We sell parts to builders of CNC routers and need a clamp bracket that holds a round spindle motor on the machine's Z plate.
Customers fit it themselves and take the motor out now and then for service.

1. The motor is 9 kg, with a plain steel body of 100 mm nominal diameter and no flange or groove. Bodies measure 99.92 to 100.00 mm. It hangs upright, and the customer sets its height freely.
2. Even the largest body must slide in by hand. Fitting and release use ordinary hand tools, reached from the front with the bracket already on the plate.
3. It must hold 1,000 N along the spindle and 500 N across it, taken at the middle of the grip, also when bracket and motor are 40 K warmer than when they were set.
4. Mean pressure on the motor body: 6 MPa at most, to spare its bearings.
5. The Z plate is flat. Hole patterns differ, so customers drill the bracket themselves. Leave room for four M8 bolts with 16 mm washers.
6. Room: 220 mm across the plate, 135 mm along the spindle, 170 mm out from the plate with all fasteners in. The spindle axis may stand 75 mm off the plate at most.
7. Spindle parallel to the plate within 0.15 mm in 100 mm, before shimming.
8. Mass 3.5 kg at most with fasteners, since the Z drive lifts it.
9. It works indoors, in wood dust and aluminium chips.
10. Volume is 1,500 a year. Aim for 35 euros each, complete, and 5,000 euros of tooling.
11. We have mills, lathes, saws, a press brake and finishing equipment. Regular suppliers offer bar and plate, extrusions, laser cutting, forgings, castings of all the usual kinds, heat treatment, anodising and standard fasteners.

The designer's answer:

The motor gives me nothing to hook onto, so friction has to carry everything. Its weight is about 90 N, and 1,000 N along the spindle covers that and the plunge thrust. The force across the spindle is easier: 500 N at 68 mm from the plate is 34 N·m, and with bolts about 176 mm apart that adds under 200 N to each side. The hard words in the brief are "40 K warmer" and "slide in by hand".

**Which way the ring opens**

A separate cap with bolts on both sides would open wide, but it means two castings, a machined joint and a bore cut across it. One ring with one slit bores as a single piece and springs back by itself, so I take that.

The slit could face away from the plate, at the top of the ring. The clamping screws would then lie across the machine and be driven from the side. With the slit at one side, parallel to the plate, the screws stand square to the plate and every head faces the front. That settles it. The lower jaw is part of the base, the upper jaw moves, and the arched crown over the bore is the spring.

The body is 120 mm long. The axis stands 68 mm off the base, which leaves 18 mm of metal under the bore. A block 154 mm wide carries the jaws, and a flange on each side brings the width to 196 mm.

**Grip, and what heat takes from it**

Two M12 screws close the slit. At 35 N·m and a nut factor of 0.2, each pulls 35 / (0.2 × 0.012) = 14.6 kN; I count on 14 kN. Mean pressure on the motor is 28,000 / (50 × 120) = 4.7 MPa. At the same pull, a bracket half as long would double that to 9.3 MPa and break the 6 MPa limit, so the length stays. With friction of 0.15 the cold grip is 0.15 × 4.7 × π × 100 × 120, over 26 kN.

That looks absurdly generous until it warms. Aluminium outgrows the steel motor by 100 × 0.000011 × 40 = 0.044 mm on diameter. I estimate that a little over 3 kN is left. At 15 N·m almost nothing would be, so the torque is part of the design and goes in the instructions.

M8 screws could pull as hard, but their small heads would press the casting at about 250 MPa, near three times its yield, where it flows. An M12 head on a 13.5 mm clearance hole gives about 157 MPa. M10 would do about as well under the head; M12 gives the soft casting more thread. The tightened screw has 21 mm in the lower jaw. Three quarters of that thread cylinder, at 90 MPa in shear, strips at about 53 kN, nearly four times the pull.

**Getting a full-size motor in**

I bore to 100 H8, 100.000 to 100.054 mm. The largest motor may have no clearance at all, so the ring must open. A wedge in the slit would do it, but it bruises the faces and needs a third hand. Midway between the clamping screws I put a third M12 hole, threaded through 23.5 mm of the upper jaw, with solid metal below it. One of the clamping screws, moved there and turned in, lifts the jaw. Opening the slit 0.6 mm opens the bore about 0.2 mm.

The crown is 15 mm thick at the front end of the bore and about 13 mm at the back end. At 4 N·m the screw pushes with about 1.7 kN. Where the crown runs into the far shoulder, the lever is about 106 mm, and 1,670 × 106 / (120 × 14² / 6) = 45 MPa. With the curve of the ring I expect about 52 MPa, against a yield of 85 MPa. A 20 mm crown would need about (20/15)³ = 2.4 times the force.

The other clamping screw is first backed off a full turn from touching, so that the jaw is free to rise. A strong hand could then turn on until the crown cracks, and a cracked crown could drop the motor. So the screw in the spreading hole has a stop of its own: its head lands on the upper jaw at 0.7 mm of lift, at about 61 MPa. With the jaw no higher than the far shoulder, the head would still stand about 6 mm clear of it when the tip touches. The jaw is therefore cast 7 mm higher, over its whole length so that the pattern still draws, and has a milled seat for the head. The screws are faced to 49.5 mm, since stock ones vary by 0.5 mm either way. One of 50.5 mm would let the jaw rise 1.7 mm, so the instructions must say that a replacement is faced too.

At the other end, a 99.92 mm motor in the largest bore has 0.134 mm of clearance. The slit closes about π times that, 0.42 mm, out of 5 mm. I estimate just under 70 MPa in the casting then.

**Metal, mass and money**

Milled from solid, the body needs a block of 196 × 120 × 133 mm, 8.4 kg. At about 5 euros a kilogram that is 42 euros before a cutter turns. An extrusion is a fairer rival, but it needs a press that takes a circle of about 210 mm and a large hollow die, and its chambers would run the full length, under the clamping threads too. Pressure die casting wants thin walls and dear tooling. Sand casting suits 1,500 a year and thick sections.

I choose A356 as cast. The bending stresses stay under its yield, and with no quench there is less locked-in stress to move the ring when it is slit. The surface stays bare; dry dust asks for no more.

A solid base would bring the bracket to about 3.7 kg. Two cored pockets in the underside, each 40 × 94 mm and up to 50 mm deep, take out about 0.6 kg. They leave 8 mm round the bore and a 54 mm land beneath it. On the slit side the pocket is only 22 mm deep under the clamping threads, which leaves 9.5 mm below the drilled holes.

The pattern draws along the bore, so the outside tapers 1 degree toward the back. I cast 4.5 mm under the base; the taper leaves 2.4 mm of it at the back to mill. The lengthwise edges above the base are rounded, with 6 mm where the crown meets the shoulders.

Machining starts with the base, the datum for everything else. The body is then held by its flanges, so that the vise cannot squeeze the ring, while the front end is milled and the bore finished. A 1.5 mm lead-in at the back helps the motor in. The seats are counterbored and the holes drilled with the ring still closed. The slit is sawn after that, through 27 mm of wall at most, and the threads are tapped last. The body is then deburred in a vibratory trough.

**Screws and packing**

Both screws are bought ISO 4762 M12 × 50, class 12.9, blackened, and faced on the lathe: one item, one 10 mm key. Their length gives the clamping threads their 21 mm. The clamping heads sink at least 9 mm below the top of the jaw.

After washing and gauging, the clamping screws are run 4.5 mm into the lower jaw. Nothing is tightened on an empty bore. In use, the screw in the spreading hole is backed clear before clamping, or it would prop the slit open. A third screw, forgotten there, would leave a 9 kg motor loose under tight screws. The bracket has only two, so the clamp can't be finished until the moved one is back in its place. Meanwhile the motor rests on a support, and the other screw is tightened first to hold it.

**Check against the brief**

The model below doesn't have the disc springs that the warm grip calls for, the hard washers under them, or the wider seats, jaw and flanges. All must be in before release.

- Motor range: met; at least 4.5 mm of slit is left on the smallest body.
- Sliding in by hand: to be tested with a 100.00 mm body. Tools and access from the front: met, a torque wrench with a 10 mm hexagon bit.
- Holding 1,000 N and 500 N: met cold, missed at 40 K warmer, where the margin is too thin to count on. My estimate of 3 kN has to be tested, and a pull just 10% short leaves 0.9 × 26 − 23 = 0.4 kN. The clamping heads need disc springs, which follow the ring as it grows; their size has to be worked out, and they cost some thread. Springs for M12 are 25 to 29 mm wide and the rear screw stands about 13 mm from the jaw's side, so the jaw and its flange must grow outward, within the 24 mm of width to spare. The springs must be held in their seats, or one would go along with the screw that spreads the slit and stop it too early.
- Mean pressure: to be tested with the screws as supplied. It is 4.7 MPa at the pull I count on, but slippery threads with a nut factor of 0.15 would raise it to about 6.5 MPa at the same torque. With the springs in, the torque must come down to 30 N·m: 6.5 × 30 / 35 = 5.6 MPa.
- Bolting: not shown. Each flange has 16 mm of flat, exactly one washer, with nothing spare for the tolerance of a sand casting. Both flanges must be cast wider, within the same 24 mm. Their tops slope 1 degree, so the customer must place the holes well and spot-face them.
- Room: met, 196 × 120 × 133 mm with both screws in, and 156 mm out while one is being started in the spreading hole; axis at 68 mm.
- Parallelism: to be tested; I ask for 0.1 mm in 100 mm.
- Mass: met as modelled, 3.1 kg. That is still heavy for a clamp; sand-cast walls round this bore are the price of cheap tooling. The wider jaw and flanges, the springs with their washers and the customer's four M8 bolts may add 0.4 kg at most together, which is still to be worked out.
- Dust and chips: met; no running parts to clog, but the bore, slit, spreading hole and screw sockets must be cleaned before a motor change.
- Cost and tooling: not costed; prices for the pattern, core boxes, casting and machining are needed before release. A single sand casting and one size of stock screw serve both aims.

The weak spots are in the soft casting. The seats carry more than its plain yield and will bed in. A hard washer, at least as wide as the spring, must therefore go under each disc spring; it isn't in the model yet. At 25 mm wide it brings the pressure to 14,000 / (π/4 × (25² − 13.5²)) = 40 MPa. The screws still need checking after the first hours. A motor more than 0.15 mm under the bore needs a shim.

design.py (build123d, millimetres) builds the pieces and their assembly, and ends with product, the parts list, where each made piece names the folder of its shop programs. Its other words: bodies: what moves as one, the first standing still; joints: a tree, each at 0 in the pose drawn; followers: pushed along until they touch; order: each copy with the way it comes from, and how far; show: about six seconds of the product at work; stands: false if it is held, hung or bolted down; mounted: what a wall, door or bench holds; pushed: stays until it is moved on; part_of: the larger machine; limbs: a latch, tab or flap that bends as part of its piece; yearly: how many are made in a year; spec: the ratings, loads, sizes and flows of such a product.

FILE: design.py
"""Clamp bracket for a round 100 mm router spindle motor: a slit casting and two pinch screws, one of which also spreads it."""
from math import degrees

from build123d import *


# Body; widths and heights hold at the milled front face
BORE = 100  # ISO 286 H8, for a 100 mm spindle motor
AXIS_Z = 68
LENGTH = 120
BASE_WIDTH = 196
FLANGE_Z = 25
BLOCK_WIDTH = 154
SHOULDER_Z = 110
JAW_Z = 117  # the shoulder over the slit, high enough to stop a screw's head
CROWN_R = 65
SLIT = 5
EDGE_R = 3
TIP_R = 2  # leaves 16 of flat on each flange, for an M8 washer
ROOT_R = 3
BLEND_R = 6
BACK_R = 3
DRAFT = 1  # degrees, narrowing toward the back
BASE_STOCK = 4.5  # cast under the base and milled away
LEAD_IN = 1.5  # chamfer at the back of the bore, where the motor goes in

# Cored pockets in the base, one each side of the bore
WALL = 8  # round the bore
POCKET_X = 47
POCKET_WIDTH = 40
POCKET_LENGTH = 94
POCKET_Z = 50
POCKET_R = 4
POCKET_DRAFT = 1.5  # degrees
BOSS_WIDTH = 28  # solid metal round each pinch thread
BOSS_Z = 22

# Screws: ISO 4762 M12, class 12.9
THREAD = 12
PITCH = 1.75
STOCK_LENGTH = 50  # the longest that is threaded to the head
SCREW_LENGTH = 49.5  # as faced, so that every head stops the jaw at the same lift
HEAD_D = 18
HEAD_H = 12
HEAD_R = 1.2
HEAD_CHAMFER = 0.4
KNURLS = 40
KNURL_H = 9
KNURL_DEPTH = 0.25
KEY = 10
KEY_DEPTH = 6
KEY_MOUTH_D = 12
SCREW_X = 62
SCREW_SPACING = 40
PINCH_HEAD_Z = 110.5  # run in loosely, as packed

# Screw holes
SEAT_D = 20
SEAT_Z = 94
LIFT = 0.7  # the most that a screw in the spreading hole can raise the jaw (61 MPa in the crown; the casting yields at 85)
CLEARANCE_D = 13.5  # ISO 273 medium
TAP_DRILL = 10.2
THREAD_END_Z = 37  # the tap's lead and a pitch and a half past the tightened screw
DRILL_END_Z = 31.5

FRONT_Y = -LENGTH / 2
TOP_Z = AXIS_Z + CROWN_R
LOWER_JAW_Z = AXIS_Z - SLIT / 2
STOP_Z = LOWER_JAW_Z + SCREW_LENGTH - LIFT
PINCH_PLACES = [(SCREW_X, -SCREW_SPACING), (SCREW_X, SCREW_SPACING)]
SPREADER_PLACE = (SCREW_X, 0)
SIDES = (-1, 1)
FRONT = Plane.XZ.offset(-FRONT_Y)


def cast_form():
    """The outside of the body as cast, drawn from the sand along the bore."""
    with BuildPart() as form:
        with BuildSketch(FRONT):
            with Locations((0, -BASE_STOCK)):
                Rectangle(BASE_WIDTH, FLANGE_Z + BASE_STOCK, align=(Align.CENTER, Align.MIN))
            Rectangle(BLOCK_WIDTH / 2, SHOULDER_Z, align=(Align.MAX, Align.MIN))
            Rectangle(BLOCK_WIDTH / 2, JAW_Z, align=(Align.MIN, Align.MIN))
            with Locations((0, AXIS_Z)):
                Circle(CROWN_R)
        extrude(amount=-LENGTH)
        draft(form.faces() - form.faces().filter_by(Axis.Y), FRONT.reverse(), DRAFT)

        # Rounded lengthwise edges, then the rim of the back face
        lengthwise = form.edges().filter_by_position(Axis.Y, -1, 1).filter_by_position(Axis.Z, 0, JAW_Z)
        jaw_blend, far_blend, sides, tips = lengthwise.group_by(lambda edge: abs(edge.center().X))
        roots, far_shoulder, jaw_shoulder = sides.group_by(Axis.Z)
        fillet(jaw_blend + far_blend, BLEND_R)
        fillet(roots, ROOT_R)
        fillet(far_shoulder + jaw_shoulder, EDGE_R)
        fillet(tips, TIP_R)
        fillet(form.faces().sort_by(Axis.Y)[-1].edges().sort_by(Axis.Z)[1:], BACK_R)
    return form.part


def pocket_form(side):
    """The room that a core leaves in the base, left (-1) or right (1) of the bore."""
    with BuildPart() as pocket:
        with BuildSketch(Plane.XZ):
            with Locations((side * POCKET_X, -BASE_STOCK)):
                Rectangle(POCKET_WIDTH, POCKET_Z + BASE_STOCK, align=(Align.CENTER, Align.MIN))
            with Locations((0, AXIS_Z)):
                Circle(BORE / 2 + WALL, mode=Mode.SUBTRACT)
        extrude(amount=POCKET_LENGTH / 2, both=True)

        # Bosses for the pinch threads on the slit's side, then draft and fillets
        with BuildSketch(Plane.XY.offset(BOSS_Z)):
            with Locations(*PINCH_PLACES):
                Rectangle(BORE, BOSS_WIDTH)
        extrude(amount=POCKET_Z, mode=Mode.SUBTRACT)
        draft(pocket.faces().filter_by(GeomType.PLANE) - pocket.faces().filter_by(Axis.Z), Plane.XY, POCKET_DRAFT)
        fillet(pocket.edges().filter_by_position(Axis.Z, 0, TOP_Z), POCKET_R)
    return pocket.part


def make_body():
    with BuildPart() as body:
        # Flat base; the buyer drills the flanges to suit the Z plate
        add(cast_form())
        add([pocket_form(side) for side in SIDES], mode=Mode.SUBTRACT)
        split(bisect_by=Plane.XY)

        # Bore with its lead-in, then the slit
        with BuildSketch(FRONT):
            with Locations((0, AXIS_Z)):
                Circle(BORE / 2)
        extrude(amount=-LENGTH, mode=Mode.SUBTRACT)
        chamfer(body.edges(Select.LAST).sort_by(Axis.Y)[-1], LEAD_IN)
        with BuildSketch(FRONT):
            with Locations((0, AXIS_Z)):
                Rectangle(BASE_WIDTH / 2, SLIT, align=(Align.MIN, Align.CENTER))
        extrude(amount=-LENGTH, mode=Mode.SUBTRACT)

        for places, diameter, top, bottom in (
            (PINCH_PLACES, SEAT_D, JAW_Z, SEAT_Z),  # seats for the heads
            ([SPREADER_PLACE], SEAT_D, JAW_Z, STOP_Z),  # stop for the head of a pinch screw moved here
            ([SPREADER_PLACE], CLEARANCE_D, STOP_Z, SEAT_Z),  # free above the spreading thread
            (PINCH_PLACES, CLEARANCE_D, SEAT_Z, AXIS_Z),  # free through the upper jaw
            (PINCH_PLACES, THREAD, AXIS_Z, THREAD_END_Z),  # M12 in the lower jaw
            (PINCH_PLACES, TAP_DRILL, THREAD_END_Z, DRILL_END_Z),  # room under the tap
            ([SPREADER_PLACE], THREAD, SEAT_Z, AXIS_Z),  # M12 in the upper jaw, solid metal below
        ):
            with BuildSketch(Plane.XY.offset(top)):
                with Locations(*places):
                    Circle(diameter / 2)
            extrude(amount=bottom - top, mode=Mode.SUBTRACT)
    return body.part


def make_screw():
    with BuildPart() as screw:
        Cylinder(HEAD_D / 2, HEAD_H, align=(Align.CENTER, Align.CENTER, Align.MIN))
        fillet(screw.edges().sort_by(Axis.Z)[-1], HEAD_R)
        chamfer(screw.edges().sort_by(Axis.Z)[0], HEAD_CHAMFER)
        Cylinder(THREAD / 2, SCREW_LENGTH, align=(Align.CENTER, Align.CENTER, Align.MAX))
        chamfer(screw.edges().sort_by(Axis.Z)[0], PITCH / 2)

        # Hexagon socket with a countersunk mouth, and a straight knurl under a plain band
        with BuildSketch(Plane.XY.offset(HEAD_H)):
            RegularPolygon(KEY / 2, 6, major_radius=False)
        extrude(amount=-KEY_DEPTH, mode=Mode.SUBTRACT)
        with Locations((0, 0, HEAD_H)):
            Cone(0, KEY_MOUTH_D / 2, KEY_DEPTH / 2, align=(Align.CENTER, Align.CENTER, Align.MAX), mode=Mode.SUBTRACT)
        with BuildSketch():
            with PolarLocations(HEAD_D / 2, KNURLS, start_angle=180 / KNURLS):
                RegularPolygon(KNURL_DEPTH, 4)
        extrude(amount=KNURL_H, mode=Mode.SUBTRACT)
    return screw.part


if __name__ == "__main__":
    body, screw = make_body(), make_screw()
    assembly = Compound(children=[
        Location((0, 0, 0)) * body,  # Body-1
        *[Location((*place, PINCH_HEAD_Z)) * screw for place in PINCH_PLACES],  # Pinch screw
    ])

# The jaw bends mostly in the crown
HINGE_X = -(BORE + BLOCK_WIDTH) / 4
JAW_SWING = 0.35  # degrees each way at most (67 MPa in the crown); it stops on the motor, or on the head of a screw in the spreading hole
SQUEEZE = 0.5  # mm that the pinch screws close the slit on a motor 0.15 under the bore
JAW_ARM = SCREW_X - HINGE_X
PINCH_NM, PINCH_N = 35, 14000  # torque on each pinch screw with the motor in, and its pull; over 3 kN of grip is left 40 K warmer

# Screw travels in degrees, inward from where they stand
PER_MM = 360 / PITCH
PINCH_IN = (PINCH_HEAD_Z - SEAT_Z + SQUEEZE) * PER_MM
PINCH_OUT = (PINCH_HEAD_Z - SCREW_LENGTH - AXIS_Z) * PER_MM

SCREW = {"bought": f"ISO4762 M{THREAD}x{STOCK_LENGTH}", "finish": "blackened steel"}  # then faced to length
SCREW_JOINT = {"type": "screw", "axis": [0, 0, -1], "pitch": PITCH, "comes_out": True}
MOTOR_CENTRE = [0, 0, AXIS_Z]

product = {
    "name": "Spindle motor clamp bracket, 100 mm",
    "yearly": 1500,
    "part_of": "CNC router",
    "stands": False,  # bolted to the router's Z plate in use, with the bore upright
    "mounted": ["Body-1"],
    "pieces": {
        "Body": {"folder": "body", "material": "aluminium A356", "finish": "aluminium"},  # as cast, with no heat treatment
        "Pinch screw": SCREW,
    },
    "bodies": {
        "frame": ["Body-1"],
        "front screw": ["Pinch screw-1"],
        "rear screw": ["Pinch screw-2"],
    },
    "limbs": [{"name": "jaw", "of": "Body-1", "box": [[-BASE_WIDTH, -LENGTH, AXIS_Z], [BASE_WIDTH, LENGTH, TOP_Z + 1]],
               "at": [HINGE_X, 0, AXIS_Z], "axis": [0, -1, 0], "range": [-JAW_SWING, JAW_SWING]}],
    "joints": [
        {"name": "pinch front", **SCREW_JOINT, "on": "frame", "moves": "front screw",
         "at": [*PINCH_PLACES[0], AXIS_Z], "range": [PINCH_OUT, PINCH_IN]},
        {"name": "pinch rear", **SCREW_JOINT, "on": "frame", "moves": "rear screw",
         "at": [*PINCH_PLACES[1], AXIS_Z], "range": [PINCH_OUT, PINCH_IN]},
    ],
    "followers": [  # the screws push the jaw; let go, it springs back by itself
        {"joint": "jaw", "between": ["jaw", "Pinch screw-1", "Pinch screw-2"], "pushed": True},
    ],
    "order": [
        {"put": ["Body-1"]},
        {"put": ["Pinch screw-1", "Pinch screw-2"], "from": [0, 0, 1], "travel": SCREW_LENGTH + HEAD_H},
    ],
    "show": [
        {"move": {"pinch front": PINCH_IN}, "seconds": 1.5},
        {"move": {"pinch rear": PINCH_IN}, "seconds": 1.5},
    ],
    "spec": {
        "size": [BASE_WIDTH, LENGTH, TOP_Z],
        "grams": 3100,
        "mates": [["Body-1", f"spindle motor {BORE}"]],
        "work": [{"drive": "pinch front", "by": "hand", "out": "jaw", "travel": degrees(SQUEEZE / JAW_ARM), "newtons": PINCH_N * JAW_ARM}],  # with a hexagon key
        "loads": [  # the motor hands its forces to the bore's wall; they stand at its centre
            {"on": "Body-1", "newtons": 1000, "way": [0, 1, 0], "at": MOTOR_CENTRE},  # motor's weight and plunge thrust
            {"on": "Body-1", "newtons": 500, "way": [1, 0, 0], "at": MOTOR_CENTRE},  # side cutting force
            {"joint": "pinch front", "newton_metres": PINCH_NM},
            {"joint": "pinch rear", "newton_metres": PINCH_NM},
        ],
    },
}
